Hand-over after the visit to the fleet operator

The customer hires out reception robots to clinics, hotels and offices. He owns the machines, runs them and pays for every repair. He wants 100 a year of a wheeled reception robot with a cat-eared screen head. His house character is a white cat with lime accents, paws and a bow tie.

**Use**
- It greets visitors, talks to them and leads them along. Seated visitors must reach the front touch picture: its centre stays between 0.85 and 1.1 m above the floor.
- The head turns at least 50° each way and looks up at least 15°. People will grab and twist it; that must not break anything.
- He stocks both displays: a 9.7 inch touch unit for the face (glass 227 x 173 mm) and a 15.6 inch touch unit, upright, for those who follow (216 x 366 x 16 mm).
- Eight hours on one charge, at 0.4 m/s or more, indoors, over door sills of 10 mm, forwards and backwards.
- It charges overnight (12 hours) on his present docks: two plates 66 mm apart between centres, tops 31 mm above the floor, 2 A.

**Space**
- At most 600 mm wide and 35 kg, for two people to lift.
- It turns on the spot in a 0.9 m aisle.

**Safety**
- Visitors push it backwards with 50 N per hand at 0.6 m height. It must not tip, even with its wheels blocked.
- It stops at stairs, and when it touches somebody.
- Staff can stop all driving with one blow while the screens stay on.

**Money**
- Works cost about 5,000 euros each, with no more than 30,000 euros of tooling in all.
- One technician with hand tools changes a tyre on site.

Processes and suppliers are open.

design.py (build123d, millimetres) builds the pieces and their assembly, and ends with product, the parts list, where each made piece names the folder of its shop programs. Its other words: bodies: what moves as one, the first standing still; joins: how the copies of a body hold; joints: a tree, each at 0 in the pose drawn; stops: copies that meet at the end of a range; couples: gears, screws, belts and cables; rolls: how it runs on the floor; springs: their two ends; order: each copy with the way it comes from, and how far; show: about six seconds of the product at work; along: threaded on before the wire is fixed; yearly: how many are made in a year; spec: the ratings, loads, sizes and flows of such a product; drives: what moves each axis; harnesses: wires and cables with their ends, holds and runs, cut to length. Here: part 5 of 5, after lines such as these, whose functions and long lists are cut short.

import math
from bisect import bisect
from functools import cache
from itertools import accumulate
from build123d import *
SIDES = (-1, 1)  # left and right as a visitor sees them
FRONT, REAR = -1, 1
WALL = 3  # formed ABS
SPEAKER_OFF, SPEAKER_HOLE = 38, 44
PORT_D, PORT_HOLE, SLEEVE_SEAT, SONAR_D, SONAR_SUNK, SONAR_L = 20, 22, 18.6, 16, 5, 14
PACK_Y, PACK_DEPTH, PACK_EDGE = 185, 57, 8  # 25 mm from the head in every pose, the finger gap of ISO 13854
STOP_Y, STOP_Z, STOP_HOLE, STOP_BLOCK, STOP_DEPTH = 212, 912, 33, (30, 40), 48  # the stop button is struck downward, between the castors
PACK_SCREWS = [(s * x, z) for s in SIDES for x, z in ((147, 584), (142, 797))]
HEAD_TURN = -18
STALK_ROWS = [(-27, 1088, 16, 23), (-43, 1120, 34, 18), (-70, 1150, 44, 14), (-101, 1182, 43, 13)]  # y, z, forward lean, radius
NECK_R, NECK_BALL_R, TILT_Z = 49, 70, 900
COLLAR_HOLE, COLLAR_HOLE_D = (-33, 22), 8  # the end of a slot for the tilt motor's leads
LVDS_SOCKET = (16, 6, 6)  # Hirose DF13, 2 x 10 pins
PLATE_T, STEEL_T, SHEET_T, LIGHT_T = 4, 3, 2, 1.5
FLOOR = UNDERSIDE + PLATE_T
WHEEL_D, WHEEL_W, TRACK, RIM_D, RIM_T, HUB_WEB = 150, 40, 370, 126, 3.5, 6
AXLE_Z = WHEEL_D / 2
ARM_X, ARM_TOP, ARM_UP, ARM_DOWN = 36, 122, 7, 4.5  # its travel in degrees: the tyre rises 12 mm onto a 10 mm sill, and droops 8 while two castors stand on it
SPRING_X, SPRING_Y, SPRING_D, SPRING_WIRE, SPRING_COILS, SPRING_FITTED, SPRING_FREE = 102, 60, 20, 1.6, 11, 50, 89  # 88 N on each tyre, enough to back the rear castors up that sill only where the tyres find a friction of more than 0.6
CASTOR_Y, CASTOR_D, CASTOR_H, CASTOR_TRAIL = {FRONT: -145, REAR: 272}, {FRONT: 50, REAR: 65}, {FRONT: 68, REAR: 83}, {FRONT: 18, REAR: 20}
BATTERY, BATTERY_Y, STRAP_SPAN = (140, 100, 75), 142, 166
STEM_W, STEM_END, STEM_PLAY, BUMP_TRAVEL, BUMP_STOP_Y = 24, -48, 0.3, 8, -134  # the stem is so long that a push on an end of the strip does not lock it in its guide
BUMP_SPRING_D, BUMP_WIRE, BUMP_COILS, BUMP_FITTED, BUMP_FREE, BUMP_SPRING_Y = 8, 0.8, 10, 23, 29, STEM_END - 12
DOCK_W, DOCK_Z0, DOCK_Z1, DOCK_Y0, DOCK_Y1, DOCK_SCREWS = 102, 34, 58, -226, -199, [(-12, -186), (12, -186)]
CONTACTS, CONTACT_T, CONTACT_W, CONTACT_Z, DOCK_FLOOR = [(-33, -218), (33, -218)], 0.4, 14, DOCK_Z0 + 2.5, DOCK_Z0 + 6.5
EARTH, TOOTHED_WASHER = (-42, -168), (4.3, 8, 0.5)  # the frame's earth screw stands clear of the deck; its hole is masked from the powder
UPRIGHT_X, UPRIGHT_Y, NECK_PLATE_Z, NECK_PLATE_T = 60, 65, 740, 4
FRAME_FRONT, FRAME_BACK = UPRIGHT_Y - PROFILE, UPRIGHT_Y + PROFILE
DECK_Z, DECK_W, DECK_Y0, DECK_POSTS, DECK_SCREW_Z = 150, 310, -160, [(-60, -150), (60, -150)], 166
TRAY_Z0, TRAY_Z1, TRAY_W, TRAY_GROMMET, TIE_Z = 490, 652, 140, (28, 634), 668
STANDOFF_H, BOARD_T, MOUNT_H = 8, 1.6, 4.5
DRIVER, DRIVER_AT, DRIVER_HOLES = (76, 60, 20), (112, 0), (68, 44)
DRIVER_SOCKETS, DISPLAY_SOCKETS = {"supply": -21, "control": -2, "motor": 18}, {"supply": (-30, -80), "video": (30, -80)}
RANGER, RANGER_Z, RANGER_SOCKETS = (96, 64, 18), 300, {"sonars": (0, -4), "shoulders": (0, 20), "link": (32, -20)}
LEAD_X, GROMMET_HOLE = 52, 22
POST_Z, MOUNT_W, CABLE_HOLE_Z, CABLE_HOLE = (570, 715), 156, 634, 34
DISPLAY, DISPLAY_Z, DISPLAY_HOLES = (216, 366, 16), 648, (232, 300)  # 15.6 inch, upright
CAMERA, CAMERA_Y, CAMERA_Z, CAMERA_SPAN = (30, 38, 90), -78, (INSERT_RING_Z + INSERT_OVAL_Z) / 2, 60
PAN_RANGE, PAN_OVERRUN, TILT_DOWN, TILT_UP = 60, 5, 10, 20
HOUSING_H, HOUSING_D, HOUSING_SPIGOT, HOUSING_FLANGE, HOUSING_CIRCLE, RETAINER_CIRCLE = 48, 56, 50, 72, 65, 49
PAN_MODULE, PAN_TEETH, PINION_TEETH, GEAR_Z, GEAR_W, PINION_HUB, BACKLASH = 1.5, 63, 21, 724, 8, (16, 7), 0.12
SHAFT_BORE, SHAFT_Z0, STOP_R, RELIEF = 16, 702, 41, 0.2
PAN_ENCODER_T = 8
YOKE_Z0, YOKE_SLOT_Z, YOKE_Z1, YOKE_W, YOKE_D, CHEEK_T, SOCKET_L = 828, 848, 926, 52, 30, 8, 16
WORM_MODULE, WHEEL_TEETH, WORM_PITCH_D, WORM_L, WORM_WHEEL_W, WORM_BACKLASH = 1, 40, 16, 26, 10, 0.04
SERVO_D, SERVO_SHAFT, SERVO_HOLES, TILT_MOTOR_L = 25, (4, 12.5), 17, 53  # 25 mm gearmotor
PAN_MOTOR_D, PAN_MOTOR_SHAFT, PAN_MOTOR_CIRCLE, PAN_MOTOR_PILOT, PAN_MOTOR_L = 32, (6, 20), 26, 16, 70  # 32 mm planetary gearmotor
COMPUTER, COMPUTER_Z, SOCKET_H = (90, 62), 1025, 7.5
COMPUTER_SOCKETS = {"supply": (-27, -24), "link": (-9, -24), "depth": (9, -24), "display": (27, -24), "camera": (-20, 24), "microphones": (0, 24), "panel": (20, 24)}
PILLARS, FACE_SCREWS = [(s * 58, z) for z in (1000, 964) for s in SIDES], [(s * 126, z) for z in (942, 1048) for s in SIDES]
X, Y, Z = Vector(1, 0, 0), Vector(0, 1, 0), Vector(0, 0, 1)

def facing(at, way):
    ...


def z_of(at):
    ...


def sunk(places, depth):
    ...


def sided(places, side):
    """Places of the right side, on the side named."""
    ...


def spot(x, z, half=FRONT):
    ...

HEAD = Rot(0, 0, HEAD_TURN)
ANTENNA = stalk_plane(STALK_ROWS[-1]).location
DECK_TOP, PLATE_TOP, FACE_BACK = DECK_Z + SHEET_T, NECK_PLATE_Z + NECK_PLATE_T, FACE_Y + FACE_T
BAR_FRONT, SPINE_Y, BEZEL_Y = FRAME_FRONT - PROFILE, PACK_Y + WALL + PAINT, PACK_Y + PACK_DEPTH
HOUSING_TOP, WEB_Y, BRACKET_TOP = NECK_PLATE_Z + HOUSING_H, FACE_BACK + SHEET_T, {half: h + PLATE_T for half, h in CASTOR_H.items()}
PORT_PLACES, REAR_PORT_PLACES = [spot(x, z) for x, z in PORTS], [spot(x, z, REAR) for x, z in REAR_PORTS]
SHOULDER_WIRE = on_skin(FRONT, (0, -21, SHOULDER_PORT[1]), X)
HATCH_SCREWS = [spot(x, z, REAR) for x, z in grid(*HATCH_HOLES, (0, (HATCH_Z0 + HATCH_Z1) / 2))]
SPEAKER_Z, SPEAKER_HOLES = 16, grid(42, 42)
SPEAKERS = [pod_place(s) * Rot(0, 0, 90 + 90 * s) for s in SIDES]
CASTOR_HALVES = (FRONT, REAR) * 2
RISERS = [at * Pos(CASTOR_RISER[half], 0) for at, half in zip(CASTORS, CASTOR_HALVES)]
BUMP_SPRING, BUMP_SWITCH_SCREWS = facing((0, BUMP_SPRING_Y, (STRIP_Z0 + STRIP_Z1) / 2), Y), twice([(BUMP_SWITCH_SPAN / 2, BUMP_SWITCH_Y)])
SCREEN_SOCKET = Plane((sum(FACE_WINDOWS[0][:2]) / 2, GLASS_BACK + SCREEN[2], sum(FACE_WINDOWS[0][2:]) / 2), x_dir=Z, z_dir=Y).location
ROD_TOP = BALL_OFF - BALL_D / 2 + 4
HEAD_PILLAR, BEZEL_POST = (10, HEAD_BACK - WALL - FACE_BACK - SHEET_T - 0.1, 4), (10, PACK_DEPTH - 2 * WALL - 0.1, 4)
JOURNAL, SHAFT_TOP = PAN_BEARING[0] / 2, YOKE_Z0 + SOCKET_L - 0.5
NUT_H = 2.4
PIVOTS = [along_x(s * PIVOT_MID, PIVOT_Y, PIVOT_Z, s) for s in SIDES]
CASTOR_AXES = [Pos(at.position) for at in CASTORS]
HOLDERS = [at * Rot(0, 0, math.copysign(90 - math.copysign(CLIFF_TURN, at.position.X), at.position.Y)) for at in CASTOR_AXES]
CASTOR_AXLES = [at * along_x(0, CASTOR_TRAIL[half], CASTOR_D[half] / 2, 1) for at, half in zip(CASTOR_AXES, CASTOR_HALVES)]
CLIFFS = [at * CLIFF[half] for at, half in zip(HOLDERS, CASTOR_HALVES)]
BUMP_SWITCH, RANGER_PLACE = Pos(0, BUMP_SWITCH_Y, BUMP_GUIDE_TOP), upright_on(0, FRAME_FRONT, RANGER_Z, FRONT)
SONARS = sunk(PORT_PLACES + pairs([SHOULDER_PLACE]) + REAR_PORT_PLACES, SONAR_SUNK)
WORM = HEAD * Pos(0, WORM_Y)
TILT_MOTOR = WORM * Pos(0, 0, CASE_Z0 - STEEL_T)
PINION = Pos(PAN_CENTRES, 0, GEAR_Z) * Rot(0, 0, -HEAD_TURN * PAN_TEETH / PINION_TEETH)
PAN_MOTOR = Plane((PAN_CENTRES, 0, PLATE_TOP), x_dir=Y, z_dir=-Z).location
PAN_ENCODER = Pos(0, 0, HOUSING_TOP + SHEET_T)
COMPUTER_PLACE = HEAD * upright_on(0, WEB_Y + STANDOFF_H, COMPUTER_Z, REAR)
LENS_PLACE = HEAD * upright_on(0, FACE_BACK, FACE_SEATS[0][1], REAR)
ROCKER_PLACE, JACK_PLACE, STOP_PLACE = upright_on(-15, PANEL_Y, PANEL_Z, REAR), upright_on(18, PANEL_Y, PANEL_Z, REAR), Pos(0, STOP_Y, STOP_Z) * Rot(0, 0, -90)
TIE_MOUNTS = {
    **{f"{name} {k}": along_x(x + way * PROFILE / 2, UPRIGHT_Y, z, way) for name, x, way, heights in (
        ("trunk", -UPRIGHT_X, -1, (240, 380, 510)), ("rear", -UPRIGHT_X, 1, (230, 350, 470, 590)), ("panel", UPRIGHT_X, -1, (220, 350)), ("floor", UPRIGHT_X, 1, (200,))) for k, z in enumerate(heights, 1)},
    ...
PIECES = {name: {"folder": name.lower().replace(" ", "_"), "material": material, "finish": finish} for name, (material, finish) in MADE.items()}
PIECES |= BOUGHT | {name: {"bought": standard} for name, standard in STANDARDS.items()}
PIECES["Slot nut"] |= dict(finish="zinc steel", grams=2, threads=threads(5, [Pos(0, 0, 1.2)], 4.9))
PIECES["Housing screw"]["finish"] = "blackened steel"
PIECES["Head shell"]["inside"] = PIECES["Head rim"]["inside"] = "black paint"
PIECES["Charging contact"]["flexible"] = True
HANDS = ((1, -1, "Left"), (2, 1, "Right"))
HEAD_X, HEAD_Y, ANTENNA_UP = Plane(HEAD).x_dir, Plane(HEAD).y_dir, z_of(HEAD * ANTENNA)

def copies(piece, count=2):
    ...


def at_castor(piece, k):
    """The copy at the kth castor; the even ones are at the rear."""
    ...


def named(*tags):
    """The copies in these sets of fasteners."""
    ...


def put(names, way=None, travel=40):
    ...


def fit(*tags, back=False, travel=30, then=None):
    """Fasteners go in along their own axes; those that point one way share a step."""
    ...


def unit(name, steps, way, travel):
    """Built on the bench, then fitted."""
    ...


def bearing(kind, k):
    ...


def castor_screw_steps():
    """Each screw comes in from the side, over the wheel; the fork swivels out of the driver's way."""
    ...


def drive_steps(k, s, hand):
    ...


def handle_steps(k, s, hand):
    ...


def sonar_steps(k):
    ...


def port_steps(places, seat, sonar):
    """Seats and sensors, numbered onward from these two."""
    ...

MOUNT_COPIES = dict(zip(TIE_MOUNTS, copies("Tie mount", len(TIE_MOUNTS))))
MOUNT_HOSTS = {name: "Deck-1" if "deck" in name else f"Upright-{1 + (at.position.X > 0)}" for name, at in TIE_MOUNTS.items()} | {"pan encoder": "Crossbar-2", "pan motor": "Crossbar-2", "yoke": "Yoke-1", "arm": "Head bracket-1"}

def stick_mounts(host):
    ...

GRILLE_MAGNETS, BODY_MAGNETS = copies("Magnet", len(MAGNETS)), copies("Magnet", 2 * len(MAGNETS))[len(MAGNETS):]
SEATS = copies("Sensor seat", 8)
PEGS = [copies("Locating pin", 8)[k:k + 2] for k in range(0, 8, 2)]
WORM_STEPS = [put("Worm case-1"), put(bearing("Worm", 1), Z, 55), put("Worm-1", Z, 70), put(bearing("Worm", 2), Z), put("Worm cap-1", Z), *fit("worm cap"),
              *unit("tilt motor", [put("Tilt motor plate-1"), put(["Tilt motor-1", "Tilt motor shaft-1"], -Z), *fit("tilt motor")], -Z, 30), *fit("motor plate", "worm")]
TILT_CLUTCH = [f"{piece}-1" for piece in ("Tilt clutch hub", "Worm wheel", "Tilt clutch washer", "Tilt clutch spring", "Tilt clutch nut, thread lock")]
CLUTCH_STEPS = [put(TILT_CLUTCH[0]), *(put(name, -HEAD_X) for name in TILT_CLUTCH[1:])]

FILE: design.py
YOKE_STEPS = [put("Yoke-1"), *stick_mounts("Yoke"), put("Pan shaft-1", -Z), *fit("yoke"), put(bearing("Tilt", 1), -HEAD_X), put(bearing("Tilt", 2), HEAD_X), *unit("tilt clutch", CLUTCH_STEPS, Z, 60), put("Tilt shaft-1", HEAD_X, 100), put("Cross pin-1", Z),
              put(["Tilt encoder-1", "Tilt encoder ring-1"], HEAD_X), *fit("angle sensor"), put("Tilt hub-1", -HEAD_X), put("Tilt hub-2", HEAD_X), put(["Cross pin-2", "Cross pin-3"], Z),
              *unit("worm drive", WORM_STEPS, HEAD_Y, 40), *fit("worm case", travel=45),
              *unit("head bracket", [put("Head bracket-1"), *stick_mounts("Head bracket"), *fit("computer standoffs", back=True),
                                     *unit("face frame", [put("Face frame-1"), *fit("frame nuts"), put(copies("Head pillar", 4), HEAD_Y), *fit("pillars")], -HEAD_Y, 180), *fit("face frame"), put("Computer-1", HEAD_Y, 170), *fit("computer")], Z, 80),
              *fit("head bracket"), put("Tilt stop pin-1", -HEAD_X), put("Pan encoder ring-1", -Z, 110)]
NECK_STEPS = [put("Neck plate-1"), put("Pan housing-1", Z), *fit("pan housing", travel=50), put(bearing("Pan", 1), Z, 60), put(["Bearing spacer-1", "Outer spacer-1"], Z, 60), put(bearing("Pan", 2), Z), put("Bearing retainer-1", Z), put("Pan encoder-1", Z), *fit("retainer"),
              put(["Pan motor-1", "Pan motor shaft-1"], Z), *fit("pan motor"), *unit("yoke", YOKE_STEPS, Z, 130),
              *unit("pan gear", [put("Pan hub-1"), put("Pan stop pin-1", Z), *(put(f"{piece}-1", -Z) for piece in ("Clutch lining", "Pan gear", "Pressure washer", "Clutch spring", "Clutch nut, thread lock"))], -Z, 50),
              *fit("gear"), put("Pan pinion-1", -Z), *fit("pinion")]
FRONT_STEPS = [put("Front body-1"), put("Chest trim-1", Y, 140), put("Chest shield-1", -Y, 60), put("Slot insert-1", Y, 140),
               *unit("bow tie", [put("Bow tie-1"), put("Bow ring-1", -Y), put("Bow disc-1", -Y)], -Y, 30),
               *port_steps(PORT_PLACES, 1, 1),
               *(step for hand in HANDS for step in handle_steps(*hand)), *fit("handles", travel=75, then=Y * 140), *fit("speakers"), *sonar_steps(6), *sonar_steps(7)]
FACE_STEPS = [put("Face carrier-1"), *fit("face inserts"), put("Face camera-1", HEAD_Y), *fit("face camera"), put("Head rim-1", -HEAD_Y, 110), put(copies("Rim tongue"), HEAD_Y), put(["Left ear-1", "Right ear-1"], Z, 80), put("Antenna stalk-1", Z),
              put("Antenna rod-1", ANTENNA_UP), put("Ball cup-1", ANTENNA_UP), put("Microphone board-1", ANTENNA_UP), *fit("microphones"), put("Ball cap-1", ANTENNA_UP),
              put("Face tape-1", -HEAD_Y), put("Face display-1", -HEAD_Y)]
NUTS = [named(tag) for tag in ("front nuts", "rear nuts")]
ORDER = [
    put("Chassis plate-1"), put(copies("Castor bracket") + copies("Rear castor bracket"), Z), *fit("castor feet"),
    *(put([at_castor(f"Castor {part}", k) for part in ("plate", "fork", "wheel")], -Z, 60) for k in (1, 2, 3, 4)), *castor_screw_steps(),
    put(copies("Pivot bracket"), Z), *fit("pivot feet"), put(copies("Spring post"), Z), *fit("spring posts"), put(copies("Travel buffer"), Z),
    *(step for hand in HANDS for step in drive_steps(*hand)), put(copies("Drive spring"), Z),
    *(step for k in (1, 2) for step in unit(f"spring guide {k}", [put(f"Spring guide-{k}"), put(f"Travel buffer-{k + 2}", -Z)], Z, 80)), *fit("spring guides", travel=90),
    *(step for k, at in enumerate(CLIFFS, 1) for step in unit(f"stair sensor {k}", [put(at_castor("Sensor holder", k)), put(f"Stair sensor-{k}", -z_of(at)), *fit(f"stair sensor {k}")], Z, 50)), *fit("holders"),
    *unit("charging block", [put("Charging block-1"), *fit("dock inserts"), put(copies("Charging contact"), -Z), put(named("contact nuts"), Y), *fit("contacts"), put("Dock receiver-1", -Y), *fit("terminal nuts")], Z, 40), *fit("dock"),
    *unit("bumper", [put("Bumper guide-1"), *fit("guide inserts"), *unit("front strip", [put("Front strip-1"), *fit("strip insert"), put("Bumper spring-1", Y)], -Y, 150), *fit("bumper stop"),
                     put("Bumper switch-1", Z), *fit("bumper switch")], Z, 70), *fit("bumper guide"), put("Battery cradle-1", Z, 60), *fit("cradle"),
    put(copies("Upright"), Z, 150), *fit("uprights"), *(put(nuts[k:k + 2], Z, 600) for nuts in NUTS for k in range(0, len(nuts), 2)),
    put(copies("Deck post"), Z), *fit("deck posts"),
    *unit("deck", [put("Deck-1"), *stick_mounts("Deck"), *fit("deck standoffs", back=True), *fit("driver nuts"), put(copies("Grommet"), Z)], Z, 620), *fit("deck", "deck flange"),
    put([*copies("Motor driver"), "Power board-1", "Motion board-1"], Z), *fit("drivers", "deck boards"), put("Earth washer-1", Z), *fit("earth"),
    put(copies("Crossbar"), -Y), *fit("crossbars"), put("Sonar controller-1", -Y), *fit("sonar controller"), *stick_mounts("Crossbar"), *stick_mounts("Upright"),
    *unit("tray", [put("Board tray-1"), *fit("tray standoffs", back=True), put("Grommet-3", -Y), put(["Neck board-1", "Audio board-1"], -Y), *fit("tray boards")], -Y, 40), *fit("tray"),
    *unit("panel", [put("Switch panel-1"), put(["Main switch-1", "Charge socket-1"], Y), put("Charge socket nut-1", -Y)], Y, 40), *fit("panel"), put(copies("Display post", 4), Y),
    *unit("neck", NECK_STEPS, Z, 60), *fit("neck plate"), put("Neck collar-1", -HEAD_Y, 80), put("Rear collar-1", HEAD_Y, 80), *fit("collar", travel=45),
    *unit("depth camera", [put("Camera bracket-1"), put("Depth camera-1", -Y), *fit("depth camera")], -Y, 40), *fit("camera bracket"),
    put("Battery-1", Z), put("Battery strap-1", Z, 85), *fit("strap"),
    *unit("front", FRONT_STEPS, -Y, 300), *fit("front body", "feet"),
    *unit("face", FACE_STEPS, -HEAD_Y, 120), *fit("face"), put("Head shell-1", HEAD_Y, 110), *fit("head shell"),
    *unit("rear", [put("Rear body-1"), *port_steps(REAR_PORT_PLACES, 6, 8),
                   *(step for k, at in enumerate(HATCH_SCREWS) for step in unit(f"hatch boss {k + 1}", [put(f"Hatch boss-{k + 1}"), put(named("hatch inserts")[k], z_of(at))], -z_of(at), 20))], Y, 260),
    *fit("rear body", "pods"), *(put(BODY_MAGNETS[4 * k:4 * k + 4], z_of(at), 15) for k, at in enumerate(SPEAKERS)),
    *(step for k, at in enumerate(SPEAKERS, 1) for step in unit(f"grille {k}", [put(f"Grille-{k}"), put(GRILLE_MAGNETS[4 * k - 4:4 * k], -z_of(at)), put(f"Grille ring-{k}", z_of(at))], z_of(at), 30)),
    *unit("housing", [put("Rear housing-1"), put("Housing mount-1", -Y), put("Display spine-1", Y, 60), put(copies("Bezel post", len(PACK_SCREWS)) + copies("Spine post"), Y, 50), *fit("bezel posts"),
                      put("Stop button-1", Z), put("Stop button nut-1", -Z), put("Stop contacts-1", -Z)], Y, 70), *fit("rear housing"),
    *unit("bezel", [put("Rear bezel-1"), put("Rear display-1", -Y), *fit("display")], Y, 60), *fit("bezel"),
    put("Service hatch-1", Y, 120), *fit("hatch"),
]

INSERTED = {"dock inserts": "Charging block-1", "strip insert": "Front strip-1", "guide inserts": "Bumper guide-1", "frame nuts": "Face frame-1", "face inserts": "Face carrier-1", "deck standoffs": "Deck-1", "driver nuts": "Deck-1", "tray standoffs": "Board tray-1", "computer standoffs": "Head bracket-1"}
BONDED = [("Chest trim-1", "Front body-1"), ("Chest shield-1", "Chest trim-1"), ("Slot insert-1", "Chest shield-1"), ("Bow tie-1", "Slot insert-1"), ("Bow ring-1", "Bow tie-1"), ("Bow disc-1", "Bow tie-1"),
          ("Head rim-1", "Face carrier-1"), ("Face tape-1", "Face carrier-1"), ("Face display-1", "Face tape-1"), ("Antenna stalk-1", "Head rim-1"), ("Antenna rod-1", "Antenna stalk-1"), ("Ball cup-1", "Antenna rod-1"),
          ("Housing mount-1", "Rear housing-1"), ("Worm bearing outer ring-2", "Worm case-1"), ("Tilt encoder ring-1", "Tilt hub-2"), ("Dock receiver-1", "Charging block-1"), *((MOUNT_COPIES[name], host) for name, host in MOUNT_HOSTS.items()),
          *((seat, "Front body-1") for seat in SEATS[:5] + copies("Speaker seat")), *((seat, "Rear body-1") for seat in SEATS[5:] + copies("Hatch boss", 4)),
          ("Pan encoder ring-1", "Pan shaft-1"), ("Clutch lining-1", "Pan hub-1"), *((tongue, "Head rim-1") for tongue in copies("Rim tongue")),
          *((name, f"{host}-{1 + k // 4}") for host, names in (("Grille", GRILLE_MAGNETS), ("Speaker seat", BODY_MAGNETS)) for k, name in enumerate(names))]
PRESSED = [*zip(copies("Cross pin", 3), ["Tilt clutch hub-1", *copies("Tilt hub")]), *((pin, "Tilt shaft-1") for pin in copies("Cross pin", 3)),
           ("Tilt stop pin-1", "Yoke-1"), ("Pan stop pin-1", "Pan hub-1"), *((ring, "Worm-1") for ring in copies("Worm bearing inner ring")), *zip(named("hatch inserts"), copies("Hatch boss", 4)), *zip(copies("Ultrasonic sensor", len(SONARS)), copies("Sensor sleeve", len(SONARS))),
           *zip(copies("Sensor sleeve", len(SONARS)), SEATS[:5] + ["Left handle-1", "Right handle-1"] + SEATS[5:])]
for k, _, hand in HANDS:
    foot, waist, shoulder = (f"{hand} {part} block-1" for part in ("foot", "waist", "shoulder"))
    INSERTED |= {f"handle inserts {k}": f"{hand} handle-1", f"pod inserts {k}": f"Speaker seat-{k}",
                 f"foot inserts {k}": foot, f"seam insert {k} 0": foot, f"bar insert {k} 1": waist, f"seam insert {k} 1": waist, f"bar insert {k} 2": shoulder, f"seam insert {k} 2": shoulder}
    BONDED += [*((part, "Front body-1") for part in (foot, waist, shoulder)), (f"{hand} ear-1", "Head rim-1"), (f"Grille ring-{k}", f"Grille-{k}"), (f"Tyre-{k}", f"Wheel hub-{k}")]
    PRESSED += [(f"Pivot bush-{2 * k - j}", f"{hand} swing arm-1") for j in (0, 1)] + [(f"Travel buffer-{k + j}", f"Spring guide-{k}") for j in (0, 2)]
    BONDED += [(pin, f"Speaker seat-{k}") for pin in PEGS[k - 1]] + [(pin, foot) for pin in PEGS[k + 1]]
JOINS = [*([a, b, "glue"] for a, b in BONDED), *([a, b, "press"] for a, b in PRESSED), *([name, host, "press"] for tag, host in INSERTED.items() for name in named(tag)),
         *([a, b, "magnet"] for a, b in zip(GRILLE_MAGNETS, BODY_MAGNETS)), ["Main switch-1", "Switch panel-1", "snap"], ["Ball cap-1", "Ball cup-1", "snap"], ["Stop contacts-1", "Stop button-1", "snap"]]

BODIES = {
    "chassis": ["Chassis plate-1"],
    "bumper": ["Front strip-1", *named("strip insert", "bumper stop")],
    "neck": ["Pan shaft-1", "Pan gear-1", "Pan hub-1", "Clutch lining-1", "Pressure washer-1", "Clutch spring-1", "Clutch nut, thread lock-1", "Pan stop pin-1", "Pan encoder ring-1",
             "Bearing spacer-1", "Yoke-1", "Worm case-1", "Worm cap-1", "Tilt motor plate-1", "Tilt motor-1", "Tilt encoder-1", "Tilt stop pin-1", "Neck collar-1", "Rear collar-1", MOUNT_COPIES["yoke"],
             *copies("Pan bearing inner ring"), *copies("Tilt bearing outer ring"), *copies("Worm bearing outer ring"),
             *named("gear", "yoke", "angle sensor", "tilt motor", "motor plate", "worm cap", "worm case", "collar")],
    "pinion": ["Pan pinion-1", "Pan motor shaft-1", *named("pinion")],
    "worm": ["Worm-1", "Tilt motor shaft-1", *copies("Worm bearing inner ring"), *named("worm")],
    "head": ["Tilt shaft-1", *TILT_CLUTCH, "Tilt encoder ring-1", "Head bracket-1", "Face frame-1", *copies("Rim tongue"), "Computer-1", "Face carrier-1", "Face tape-1", "Face display-1", "Face camera-1", "Head rim-1", "Head shell-1", "Left ear-1", "Right ear-1", "Antenna stalk-1",
             "Antenna rod-1", "Ball cup-1", "Ball cap-1", "Microphone board-1", MOUNT_COPIES["arm"], *copies("Tilt hub"), *copies("Tilt bearing inner ring"), *copies("Head pillar", 4),
             *copies("Cross pin", 3), *named("computer standoffs", "frame nuts", "face frame", "pillars", "head bracket", "computer", "face inserts", "face camera", "microphones", "face", "head shell")],
}


def hinge(name, on, moves, at, axis, **more):
    return {"name": name, "type": "hinge", "on": on, "moves": moves, "at": at, "axis": axis, **more}


JOINTS = [hinge("head pan", "chassis", "neck", (0, 0, HOUSING_TOP), Z, range=[-PAN_RANGE - HEAD_TURN, PAN_RANGE - HEAD_TURN]),
          hinge("head tilt", "neck", "head", (0, 0, TILT_Z), HEAD_X, range=[-TILT_UP, TILT_DOWN]),
          hinge("pan pinion", "chassis", "pinion", PINION.position, Z), hinge("tilt worm", "neck", "worm", WORM.position + Z * TILT_Z, Z),
          {"name": "bumper", "type": "slide", "on": "chassis", "moves": "bumper", "at": BUMP_SPRING.position, "axis": Y, "range": [0, BUMP_TRAVEL]}]
ROLLERS = []
for k, s, hand in HANDS:
    arm, wheel = f"{hand.lower()} suspension", f"{hand.lower()} wheel"
    BODIES[arm] = [f"{hand} swing arm-1", f"Drive motor-{k}", f"Pivot bush-{2 * k - 1}", f"Pivot bush-{2 * k}", *named(f"motor {k}")]
    BODIES[wheel] = [*(f"{part}-{k}" for part in ("Wheel hub", "Tyre", "Drive shaft", "Key", "Wheel washer")), *named(f"wheel {k}")]
    JOINTS += [hinge(arm, "chassis", arm, PIVOTS[k - 1].position, X, range=[-ARM_DOWN, ARM_UP]), hinge(wheel, arm, wheel, (s * TRACK / 2, 0, AXLE_Z), X)]  # the arm is passive: it rises over sills and droops into dips
    ROLLERS.append([wheel, f"Tyre-{k}"])
for k, at in enumerate(CASTOR_AXES, 1):
    fork, wheel = f"castor swivel {k}", f"castor wheel {k}"
    BODIES |= {fork: [at_castor("Castor fork", k)], wheel: [at_castor("Castor wheel", k)]}
    JOINTS += [hinge(fork, "chassis", fork, at.position + Z * (CASTOR_H[CASTOR_HALVES[k - 1]] - 9), Z), hinge(wheel, fork, wheel, CASTOR_AXLES[k - 1].position, X)]
    ROLLERS.append([wheel, *BODIES[wheel]])


# ---------------------------------------------------------------- wiring
# The boards' plugs: JST series, and the nets from pin 1 onward. DRIVE3 is the neck motors' fused 24 V behind the stop relay
PLUGS = {
    "panel": ("XH", "SWITCH ON JACK GND"), "dock": ("XH", "DOCK GND GND"), "rear": ("XH", "+12V GND - STOP RUN"), "trunk": ("XH", "+12V GND DRIVE3 GND BUS_A BUS_B"),
    "motion": ("PHD", "+5V GND ENABLE RUNNING VOLTS LIVE CHARGER GND BUS_A BUS_B"), "sonar link": ("XH", "+5V GND BUS_A BUS_B"), "rear floor": ("PH", "+5V CLIFF2 GND +5V CLIFF4 GND"),
    "floor": ("PHD", "+5V CLIFF1 GND +5V CLIFF3 GND +5V BEACON GND +5V BUMP GND"), "head": ("PHD", "+12V GND BUS_A BUS_B LINE_L LINE_R AGND +3V3 ANGLE GND TILT_A TILT_B"),
    "pan": ("PH", "PAN_A PAN_B"), "pan encoder": ("PH", "+3V3 HEADING GND"), "audio": ("PH", "+5V GND LINE_L LINE_R AGND AWAKE"),
    "speakers": ("XH", "LEFT_A LEFT_B RIGHT_A RIGHT_B"), "microphones": ("SH", "+3V3 GND CLOCK DATA1 DATA2"),
}
DRIVER_SIGNALS = "GND PWM{k} DIR{k} HALT TACHO{k}"
COLOURS = ("white", "yellow", "green", "blue", "orange", "violet", "grey", "brown")


def header(board, ref, **more):
    return {"board": f"{board} board-1", "ref": ref, **more}


def end(on, by, at, out, row=X, frame=Location(), **more):
    """An end on a bought unit, given in that unit's frame."""
    way = lambda v: z_of(frame * facing((0, 0, 0), v))
    return {"on": on, "by": by, "at": (frame * Pos(at)).position, "out": way(out), "row": way(row), **more}


def driver_end(k, socket, by):
    return end(f"Motor driver-{k}", by, (SIDES[k - 1] * DRIVER_AT[0], DRIVER_SOCKETS[socket], DECK_TOP + DRIVER[2] + SOCKET_H), Z, keyed=("blue", "yellow")[k - 1] + " label")


def computer_end(socket, by):
    return end("Computer-1", by, (*COMPUTER_SOCKETS[socket], SOCKET_H), Z, frame=COMPUTER_PLACE, keyed="by length and label")


def display_end(socket, by):
    x, z = DISPLAY_SOCKETS[socket]
    return end("Rear display-1", by, (x, BEZEL_Y - WALL - DISPLAY[2] - 4, DISPLAY_Z + z), Z)


def sonar_end(k):
    return end(f"Ultrasonic sensor-{k}", "JST GH 2", (0, 0, -SONAR_L), -Z, frame=SONARS[k - 1])


def ranger_end(socket, by):
    return end("Sonar controller-1", by, (*RANGER_SOCKETS[socket], RANGER[2] + 2), Z, frame=RANGER_PLACE)


def stair_ends(*numbers):
    return {f"s{k}": end(f"Stair sensor-{k}", "JST PH 3", (0, 6, 8), Y, frame=CLIFFS[k - 1]) for k in numbers}


def stair_holds(*numbers):
    return {f"bracket {k}": {"by": "tape", "on": at_castor("Castor bracket", k), "at": (RISERS[k - 1] * Pos(13, 0, BRACKET_TOP[CASTOR_HALVES[k - 1]] + 1.5)).position, "along": Plane(RISERS[k - 1]).x_dir} for k in numbers}


def stair_run(k):
    """From the castor's bracket over the holder."""
    length, *way = {FRONT: (115, (20, 90), (50, 86)), REAR: (140, (20, 103), (58, 94))}[CASTOR_HALVES[k - 1]]
    return [f"bracket {k}", length, *((HOLDERS[k - 1] * Pos(x, 0, z)).position for x, z in way), f"s{k}"]


def ties(d, *names):
    """A bundle of this diameter, tied to its mounts."""
    return {name: {"tie": MOUNT_COPIES[name], "at": (at * Pos(0, 0, MOUNT_H + d / 2 + 0.3)).position, "along": Plane(at).x_dir} for name, at in TIE_MOUNTS.items() if name.startswith(names)}


def taped(x, z, along, half=FRONT):
    """On the inside of a body shell."""
    at = spot(x, z, half)
    return {"by": "tape", "on": "Front body-1" if half == FRONT else "Rear body-1", "at": sunk([at], WALL + 3.2)[0].position, "along": (along - z_of(at) * along.dot(z_of(at))).normalized()}


def head_point(x, y, z):
    return (HEAD * Pos(x, y, z)).position


def wires(nets, first, others, size, amps=0.1, power=None):
    """From the pins of the first end in turn to those of the others: {end: number of pins}. Supply wires carry amps."""
    pins = [f"{name}.{k + 1}" for name, count in others.items() for k in range(count)]
    out = []
    for k, (net, pin) in enumerate(zip(nets.split(), pins)):
        live = net.startswith(("+", "VBAT", "DRIVE", "DOCK", "JACK"))
        colour = "red" if live else "black" if net == "GND" else COLOURS[k % len(COLOURS)]
        loaded = live or net == "GND" or net.startswith(("PAN", "TILT", "LEFT", "RIGHT"))
        out += [[net, f"{first}.{k + 1}", pin, f"{power if loaded and power else size} {colour}", amps if loaded else 0.05]] * (net != "-")
    return out


def harness(name, after, ends, holds, runs, leads=(), cover=None, cables=()):
    return {"name": name, "after": after, "ends": ends, "holds": holds, "runs": [{"via": run, "cover": cover} if cover else run for run in runs], "wires": list(leads), "cables": list(cables)}


def usb(a, b, amps):
    return {"kind": "flexible screened USB cable", "d": 2.8, "from": a, "to": b, "amps": amps}


def probe_cables(*numbers):
    return [{"kind": "2x0.08 screened cable", "d": 1.8, "from": "box", "to": f"s{k}",
             "cores": [[f"PROBE{k}_{leg}", str(2 * n + pin), str(pin), colour, 0.05] for pin, leg, colour in ((1, "A", "white"), (2, "B", "black"))]} for n, k in enumerate(numbers)]


# Rails: battery 24 V 20 Ah, 15 A fuse, main relay (rocker switch, "Panel"). Motor rail 24 V 10 A behind the stop relay, which the stop button ("Rear") and the motion board hold in.
# It feeds both wheel drivers and, behind 2 A, both neck motors ("Trunk"). 12 V behind 3 A from the power board for computer, face display and rear display ("Trunk", "Rear"). 5 V behind 1 A from the power board
# for the base ("Motion link"), 5 V 1 A from the neck board for the amplifiers. 3.3 V on each board. All branch fuses reset by themselves.
# Charging, 2 A, comes from the socket ("Panel") or the contacts ("Dock pigtail", "Dock"); the motion board sees either, and a charger in the socket holds the stop relay out.
# Wheel motors and their Hall encoders: a driver each ("motor", "driver supply" behind 6 A, "driver control"); released, the stop relay brakes them through 3.3 ohms, and the motion board sees that their rail has fallen.
# Pan motor and encoder: neck board ("Pan motor", "Pan encoder"). Tilt motor and encoder: neck board ("Neck"); the worm is the brake. Stair sensors, bumper switch and dock receiver: motion board ("Floor", "Rear floor").
# Ultrasonic probes: their controller ("Sonars", "Shoulders", "Rear sonars"), which is on the bus ("Sonar link").
# Cameras, rear display and microphones: computer ("Neck", "Face camera", "Microphones"). Speakers: audio board ("Audio", "Speakers").
# Face display: the computer's panel socket ("Face display"), with 12 V 0.25 A for the backlight, 3.3 V 0.25 A for the panel, 5 V 0.04 A for the touch glass, four LVDS pairs and a USB pair.
NETS = {name: nets for name, (_, nets) in PLUGS.items()}
LINE_CABLE = {"kind": "3x0.08 screened flexible cable", "d": 2.2, "from": "board", "to": "link",
              "cores": [[net, str(5 + k), str(3 + k), COLOURS[k], 0.01] for k, net in enumerate(("LINE_L", "LINE_R", "AGND"))]}
# The face display's twisted pairs, pin to pin from pin 1 onward: two nets, amps
SCREEN_PAIRS = [("+12V", "GND", 0.25), ("LIGHT_ON", "LIGHT_PWM", 0.01), ("+3V3", "GND", 0.25), *((f"LVDS{lane}_N", f"LVDS{lane}_P", 0.01) for lane in (0, 1, 2, "_CLOCK")),
                ("GND", "GND", 0.01), ("TOUCH_N", "TOUCH_P", 0.01), ("+5V", "GND", 0.04)]
SCREEN_CABLE = {"kind": "10x2x0.05 screened cable", "d": 4.6, "from": "computer", "to": "display",
                "cores": [[net, str(2 * k + leg), str(2 * k + leg), colour, amps] for k, (a, b, amps) in enumerate(SCREEN_PAIRS) for leg, net, colour in ((1, a, ("red", *COLOURS, "pink")[k]), (2, b, "black"))]}
SCREEN_TIE = HEAD * Pos(PILLARS[2][0], -20, PILLARS[2][1]) * Rot(0, 210, 0) * Pos((HEAD_PILLAR[0] + SCREEN_CABLE["d"]) / 2 + 0.3, 0, 0)  # the cable lies along the lower left pillar
DOCK_PLUG = (-14, -185, DOCK_FLOOR + 4.5)  # the pair lies on the charging block's foot
HARNESSES = []
for k, s, hand in HANDS:
    side = ("blue", "yellow")[k - 1] + " label"
    HARNESSES += [
        harness(f"{hand} motor", f"Motor driver-{k}", {"motor": end(f"Drive motor-{k}", "lead", (s * LEAD_X, 0, AXLE_Z + 37), Z, pitch=1), "driver": driver_end(k, "motor", "Micro-Fit 2x4")}, {},
                [["motor", 230, (s * LEAD_X, 0, DECK_Z + 20), (s * 80, 12, 222), "driver"]],
                cables=[{"kind": "8x0.14 screened flexible motor cable", "d": 6, "from": "motor", "to": "driver",
                         "cores": [[f"{net}{k}", str(n), str(n), colour + " 0.5 mm2" * (n < 4), 3.8 if n < 4 else 0.02]
                                   for n, (net, colour) in enumerate(zip("U V W HALL_PLUS HALL_MINUS HALL_U HALL_V HALL_W".split(), COLOURS), 1)]}]),
        harness(f"{hand} driver supply", "Power board-1", {"board": header("Power", f"J{k + 1}", keyed=side), "driver": driver_end(k, "supply", "JST VH 2")}, ties(4.8, "supply") if s > 0 else {},
                [["board", 130, "supply deck", 150, (60, -24, 200), "driver"] if s > 0 else ["board", 50, "driver"]], wires(f"DRIVE{k} GND", "board", {"driver": 2}, "AWG18", 5), "twisted"),
        harness(f"{hand} driver control", "Motion board-1", {"board": header("Motion", f"J{k + 1}", keyed=side), "driver": driver_end(k, "control", "JST XH 5")}, ties(2.6, "control") if s < 0 else {},
                [["board", 70, "control deck", 150, (-70, -12, 205), "driver"] if s < 0 else ["board", 80, "driver"]], wires(DRIVER_SIGNALS.format(k=k), "board", {"driver": 5}, "AWG26", 0.05), "twisted"),
    ]
HARNESSES += [
    harness("Motion link", "Motion board-1", {"power": header("Power", "J8"), "motion": header("Motion", "J1")}, {}, [["power", 45, "motion"]], wires(NETS["motion"], "power", {"motion": 10}, "AWG26", 0.4)),
    # The pigtail's rings are clamped between two nuts on each contact's screw while the charging block is on the bench
    harness("Dock pigtail", "Dock receiver-1",
            {"plug": end("Charging block-1", "JST SM 2", DOCK_PLUG, X, Y, mates="Dock.pigtail"),
             **{f"c{k}": end(named("contacts")[k - 1], "ring M3", (x, y, DOCK_FLOOR + NUT_H), Y, Z) for k, (x, y) in enumerate(CONTACTS, 1)}}, {},
            [["plug", 55, "c1"], ["plug", 50, "c2"]], wires("DOCK GND", "plug", {"c1": 1, "c2": 1}, "AWG22", 2)),
    harness("Dock", "Earth washer-1",
            {"board": header("Power", "J5"), "pigtail": end("Charging block-1", "JST SM 2", DOCK_PLUG, -X, Y, mates="Dock pigtail.plug"),
             "frame": end("Earth washer-1", "ring M4", (*EARTH, FLOOR + TOOTHED_WASHER[2]), -X, Z)},
            {"post": {"tie": "Deck post-1", "at": (-60, -158, 110), "along": Z}},
            [["board", 135, (-45, -165, 185), "post", 90, "pigtail"], ["post", 100, "frame"]], wires(NETS["dock"], "board", {"pigtail": 2, "frame": 1}, "AWG22", 2)),
    harness("Floor", "Motion board-1",
            {"board": header("Motion", "J5"), "dock": end("Dock receiver-1", "lead", (0, DOCK_Y0 + 9, 49), Y), "bumper": end("Bumper switch-1", "JST PH 3", (0, 8, 3.5), Y, frame=BUMP_SWITCH), **stair_ends(1, 3)},
            {"post": {"tie": "Deck post-2", "at": (60, -159, 115), "along": Z}, "left post": {"tie": "Deck post-1", "at": (-67.5, -150, 125), "along": Z}, **stair_holds(1, 3),
             "deck": {"by": "tape", "on": "Deck-1", "at": (0, -150, DECK_TOP + 1.5), "along": X}},
            [["board", 140, (56, -165, 188), "post", 110, *stair_run(3)], ["board", 70, "deck", 115, (-60, -170, 158), "left post", 105, *stair_run(1)],
             ["post", 135, (42, -172, 56), (16, -194, 52), "dock"], ["post", 100, (24, -134, 94), "bumper"]],
            wires(NETS["floor"], "board", {"s1": 3, "s3": 3, "dock": 3, "bumper": 3}, "AWG26", 0.05), "twisted"),

    harness("Rear floor", "@tray", {"board": header("Motion", "J6"), **stair_ends(2, 4)},
            {**ties(2.9, "floor"), **stair_holds(2, 4), **{f"down {k}": {"by": "tape", "on": f"Upright-{k}", "at": (s * (UPRIGHT_X + 6), FRAME_BACK + 1.5, 115), "along": Z} for k, s, _ in HANDS},
             **{f"across {k}": {"by": "tape", "on": f"Upright-{k}", "at": (s * (UPRIGHT_X - 6), FRAME_BACK + 1.5, 160), "along": X} for k, s, _ in HANDS},
             **{f"back {k}": {"by": "tape", "on": "Chassis plate-1", "at": (s * 105, 115, FLOOR + 1.5), "along": Y} for k, s in zip((2, 4), SIDES)}},
            [["board", 240, (80, -40, 235), (72, 45, 235), "floor 1", 102, (74, FRAME_BACK + 4, 148), "down 2", 115, "back 4", 145, *stair_run(4)],
             ["floor 1", 70, (74, FRAME_BACK + 3, 166), "across 2", 112, "across 1", 55, "down 1", 115, "back 2", 145, *stair_run(2)]],
            wires(NETS["rear floor"], "board", {"s2": 3, "s4": 3}, "AWG26", 0.05), "twisted"),
    harness("Sonar link", "Sonar controller-1", {"board": header("Motion", "J4"), "box": ranger_end("link", "JST XH 4")}, {}, [["board", 225, "box"]], wires(NETS["sonar link"], "board", {"box": 4}, "AWG26", 0.1), "twisted"),
    harness("Battery", "Battery-1", {"board": header("Power", "J1"), "pack": end("Battery-1", "lead", (-20, BATTERY_Y - 36, FLOOR + LIGHT_T + BATTERY[2]), Z)}, {},
            [["board", 265, (-20, 45, 215), "pack"]], wires("GND VBAT", "board", {"pack": 2}, "AWG14 silicone", 12), "sleeve"),
    harness("Trunk", "@tray", {"power": header("Power", "J6"), "neck": header("Neck", "J1")}, ties(4.4, "trunk"),
            [["power", 215, (-138, -30, 205), (-125, 45, 205), "trunk 1", 145, "trunk 2", 135, "trunk 3", 145, (-82, 35, 552), (-50, 5, 560), "neck"]], wires(NETS["trunk"], "power", {"neck": 6}, "AWG24", 2, "AWG22"), "twisted"),
    harness("Audio", "@tray", {"neck": header("Neck", "J5"), "audio": header("Audio", "J1")}, {}, [["neck", 30, "audio"]], wires(NETS["audio"], "neck", {"audio": 6}, "AWG26", 0.8), "twisted"),
    harness("Panel", "@panel",
            {"board": header("Power", "J4"), "switch": end("Main switch-1", "spade 4.8", (0, 0, -17), -Z, frame=ROCKER_PLACE, pitch=7), "socket": end("Charge socket-1", "solder", (0, 0, -13), -Z, frame=JACK_PLACE, pitch=4)},
            ties(3.7, "panel"), [["board", 115, "panel deck", 85, (35, 36, 185), "panel 1", 135, "panel 2", 120, (10, 45, 400), "switch"], ["panel 2", 85, "socket"]], wires(NETS["panel"], "board", {"switch": 2, "socket": 2}, "AWG22", 2), "twisted"),
    harness("Rear", "@panel", {"board": header("Power", "J7"), "display": display_end("supply", "JST XH 2"), "stop": end("Stop contacts-1", "screw", (0, -STOP_BLOCK[1] / 2, 12 - STOP_DEPTH), -Y, frame=STOP_PLACE, pitch=6)},
            {**ties(3.7, "rear"), "y": {"at": (-8, PACK_Y - 10, CABLE_HOLE_Z), "along": Y}, "spine": {"by": "tape", "on": "Display spine-1", "at": (-58, SPINE_Y + SHEET_T + 2, 770), "along": Z}},
            [["board", 150, (-36, -45, 195), "rear deck", 90, (-38, 37, 185), "rear 1", 125, "rear 2", 125, "rear 3", 125, "rear 4", 155, (-15, 95, CABLE_HOLE_Z), "y", 205, (-10, PACK_Y + 12, CABLE_HOLE_Z), (-48, PACK_Y + 18, 668), "display"],
             ["y", 185, (-8, PACK_Y + 12, CABLE_HOLE_Z + 8), (-30, PACK_Y + 20, 715), "spine", 145, (-56, STOP_Y - 4, 850), "stop"]], wires(NETS["rear"], "board", {"display": 2, "-": 1, "stop": 2}, "AWG22", 0.7), "twisted"),
    harness("Pan motor", "@neck", {"board": header("Neck", "J3"), "motor": end("Pan motor-1", "JST PH 2", (0, PAN_MOTOR_D / 2 + 2, 4 - PAN_MOTOR_L), Y, frame=PAN_MOTOR)}, ties(2, "pan motor"),
            [["board", 130, (70, 10, 640), "pan motor", 125, (96, 10, 770), "motor"]], wires(NETS["pan"], "board", {"motor": 2}, "AWG26", 1.1), "twisted"),
    harness("Pan encoder", "@neck", {"board": header("Neck", "J4"), "encoder": end("Pan encoder-1", "JST GH 3", (-HOUSING_D / 2 - 5, 0, PAN_ENCODER_T / 2), -X, Y, PAN_ENCODER)}, ties(2.1, "pan encoder"),
            [["board", 130, (-70, 10, 640), "pan encoder", 140, (-85, 5, 770), "encoder"]], wires(NETS["pan encoder"], "board", {"encoder": 3}, "AWG26", 0.05), "twisted"),
    harness("Neck", "@neck",
            {"board": header("Neck", "J2"), "depth camera": end("Depth camera-1", "JST GH 4", (0, CAMERA_Y, CAMERA_Z), Y), "rear display": display_end("video", "JST GH 4"),
             "supply": computer_end("supply", "JST XH 2"), "link": computer_end("link", "JST PH 5"), "depth": computer_end("depth", "JST GH 4"), "display": computer_end("display", "JST GH 4"),
             "encoder": end("Tilt encoder-1", "JST PH 3", (YOKE_W / 2 + 5, -12, TILT_Z - 18), -Y, Z, HEAD), "motor": end("Tilt motor-1", "JST PH 2", (-12.2, 0, 6 - TILT_MOTOR_L), -X, Y, TILT_MOTOR)},
            {"tongue": {"tie": "Board tray-1", "at": (0, 0.5, TIE_Z), "along": Z}, **ties(6.9, "yoke"), **ties(5.9, "arm")},
            [["board", 75, "tongue", 225, (0, 0, SHAFT_Z0), (0, 0, SHAFT_TOP), "yoke", 110, head_point(-22, -45, 900), "arm", 110, "supply"], ["arm", 95, "link"], ["arm", 80, "depth"], ["arm", 70, "display"],
             ["tongue", 170, "depth camera"], ["tongue", 420, (20, 15, 636), (TRAY_GROMMET[0], FRAME_FRONT, TRAY_GROMMET[1]), (8, 115, CABLE_HOLE_Z), (8, PACK_Y + 8, CABLE_HOLE_Z), (48, PACK_Y + 18, 668), "rear display"],
             ["yoke", 70, head_point(10, -28, 872), "encoder"], ["yoke", 125, head_point(-25, -24, 862), head_point(-35, 2, 848), head_point(*COLLAR_HOLE, YOKE_Z0), "motor"]],
            wires(NETS["head"].replace("LINE_L LINE_R AGND", "- - -"), "board", {"supply": 2, "link": 5, "encoder": 3, "motor": 2}, "AWG26 flex", 1.5, "AWG24 flex"), cables=[usb("depth", "depth camera", 0.5), usb("display", "rear display", 0.1), LINE_CABLE]),
    harness("Face camera", "Face camera-1", {"camera": end("Face camera-1", "JST GH 4", (0, 0, SOCKET_H), Z, frame=LENS_PLACE), "computer": computer_end("camera", "JST GH 4")}, {},
            [["camera", 110, "computer"]], cables=[usb("computer", "camera", 0.2)]),
    harness("Face display", "@face", {"computer": computer_end("panel", "DF13 2x10"), "display": end("Face display-1", "DF13 2x10", (0, 0, LVDS_SOCKET[2]), Z, frame=HEAD * SCREEN_SOCKET)},
            {"pillar": {"tie": "Head pillar-3", "at": SCREEN_TIE.position, "along": HEAD_Y}}, [["display", 125, "pillar", 165, "computer"]], cables=[SCREEN_CABLE]),
    harness("Microphones", "Ball cup-1", {"board": header("Microphone", "J1"), "computer": computer_end("microphones", "JST SH 5") | {"fitted_in_place": True}}, {},
            [["board", 355, (HEAD * ANTENNA * Pos(0, 0, ROD_TOP)).position, *(head_point(0, y, z) for y, z, _, _ in STALK_ROWS[::-1]), head_point(0, -15, 1060), "computer"]],
            wires(NETS["microphones"], "board", {"computer": 5}, "AWG28", 0.05), "twisted"),
    harness("Sonars", "Speaker-2", {"box": ranger_end("sonars", "JST PHD 10"), **{f"s{k}": sonar_end(k) for k in range(1, 6)}},
            {"mid": taped(0, 260, Z), "high": taped(0, 325, Z), **{f"{hand.lower()} {n}": taped(s * x, z, X) for _, s, hand in HANDS for n, (x, z) in enumerate(((55, 360), (45, 200)))}},
            [["box", 240, "high", 95, (0, -100, 345), "s1"], ["box", 260, "mid"], *(["high", 80, f"{hand.lower()} 0", 105, (s * 85, -85, 355), f"s{1 + k}"] for k, s, hand in HANDS),
             *(["mid", 90, f"{hand.lower()} 1", 125, (s * 85, -180, 160), f"s{3 + k}"] for k, s, hand in HANDS)], cables=probe_cables(1, 2, 3, 4, 5)),
    harness("Shoulders", "Speaker-2", {"box": ranger_end("shoulders", "JST PH 4"), "s6": sonar_end(6), "s7": sonar_end(7)},
            {f"{hand.lower()} {n}": taped(s * x, z, Z) for _, s, hand in HANDS for n, (x, z) in enumerate(((65, 420), (110, 540), (137, 660)))},
            [["box", 240, f"{hand.lower()} 0", 140, f"{hand.lower()} 1", 135, f"{hand.lower()} 2", 215, (s * 100, -25, 740), *(at.position for at in sunk(sided([SHOULDER_WIRE], s), 28) + sided([SHOULDER_WIRE], s)), f"s{5 + k}"] for k, s, hand in HANDS],
            cables=probe_cables(6, 7)),
    harness("Rear sonars", "Ultrasonic sensor-10", {"box": end("Sonar controller-1", "JST PH 6", (0, 0, -2), -Z, frame=RANGER_PLACE), **{f"s{k}": sonar_end(k) for k in (8, 9, 10)}},
            {f"{hand.lower()} {n}": taped(s * x, z, way, REAR) for _, s, hand in HANDS for n, (x, z, way) in enumerate(((55, 352, X), (138, 240, Z)))},
            [["box", 135, "s8"], *(["box", 160, f"{hand.lower()} 0", 190, f"{hand.lower()} 1", 125, f"s{8 + k}"] for k, _, hand in HANDS)], cables=probe_cables(8, 9, 10)),
    harness("Speakers", "Speaker-2", {"board": header("Audio", "J2"), **{f"s{k}": end(f"Speaker-{k}", "solder", (SPEAKER_OFF, 0, SPEAKER_Z - 25), -Z, frame=at, pitch=8) for k, at in enumerate(SPEAKERS, 1)}},
            {f"{hand.lower()} {n}": taped(s * x, z, Z) for _, s, hand in HANDS for n, (x, z) in enumerate(((135, 405), (192, 310)))},
            [["board", 245, (s * 70, -20, 470), f"{hand.lower()} 0", 130, f"{hand.lower()} 1", 130, f"s{k}"] for k, s, hand in HANDS], wires(NETS["speakers"], "board", {"s1": 2, "s2": 2}, "AWG24", 0.5), "twisted"),
]

product = {
    "name": "Wheeled reception service robot with a cat-eared screen head",
    "yearly": 100,
    "pieces": PIECES,
    "bodies": BODIES,
    "joins": JOINS,
    "joints": JOINTS,
    "couples": [{"follows": "pan pinion", "drive": "head pan", "ratio": -PAN_TEETH / PINION_TEETH, "between": ["Pan pinion-1", "Pan gear-1"]},
                {"follows": "tilt worm", "drive": "head tilt", "ratio": -WHEEL_TEETH, "between": ["Worm-1", "Worm wheel-1"]}],
    "springs": [{"copy": f"Drive spring-{k}", "from": [f"{hand.lower()} suspension", [s * SPRING_X, SPRING_Y, ARM_TOP]], "to": ["chassis", [s * SPRING_X, SPRING_Y, ARM_TOP + SPRING_FITTED]]} for k, s, hand in HANDS]
    + [{"copy": "Bumper spring-1", "from": ["bumper", BUMP_SPRING.position], "to": ["chassis", BUMP_SPRING.position + Y * BUMP_FITTED]}],
    "stops": [{"joint": f"{hand.lower()} suspension", "at": at, "between": [f"{hand} swing arm-1", f"Travel buffer-{k + j}"]} for k, _, hand in HANDS for at, j in ((-ARM_DOWN, 0), (ARM_UP, 2))]
    + [{"joint": "bumper", "at": at, "between": [piece, "Bumper guide-1"]} for at, piece in ((0, *named("bumper stop")), (BUMP_TRAVEL, "Front strip-1"))],
    "drives": [*({"joint": f"{hand.lower()} wheel", "by": [f"Drive motor-{k}", f"Drive shaft-{k}"], "rated": 7, "peak": 9.5, "speed": 360} for k, _, hand in HANDS),
               {"joint": "head pan", "by": ["Pan motor-1", "Pan motor shaft-1"], "rated": 1.2, "peak": 2.4, "speed": 45},
               {"joint": "head tilt", "by": ["Tilt motor-1", "Tilt motor shaft-1"], "rated": 2, "peak": 4, "speed": 30}],
    "rolls": {"along": [0, -1, 0], "wheels": ROLLERS},
    "harnesses": HARNESSES,
    "order": ORDER,
    "show": [{"move": {"head pan": -HEAD_TURN, "roll": 250}, "seconds": 1.2}, {"move": {"head tilt": -TILT_UP, "roll": 500}, "seconds": 1}, {"move": {"head tilt": TILT_DOWN}, "seconds": 1},
             {"move": {"head pan": 70, "head tilt": -10}, "seconds": 1.3}, {"move": {"head pan": -20, "head tilt": 0, "roll": 0}, "seconds": 2}, {"move": {"head pan": 0}, "seconds": 0.5}],
    "spec": {"grams": 30000,
             "volts": 24, "watts": 44, "run_hours": 8,  # mean draw while it greets and guides
             "loads": [{"on": f"{hand} handle-1", "newtons": 50, "way": [0, 1, 0], "at": [s * 236, -58, 604]} for _, s, hand in HANDS]},
}
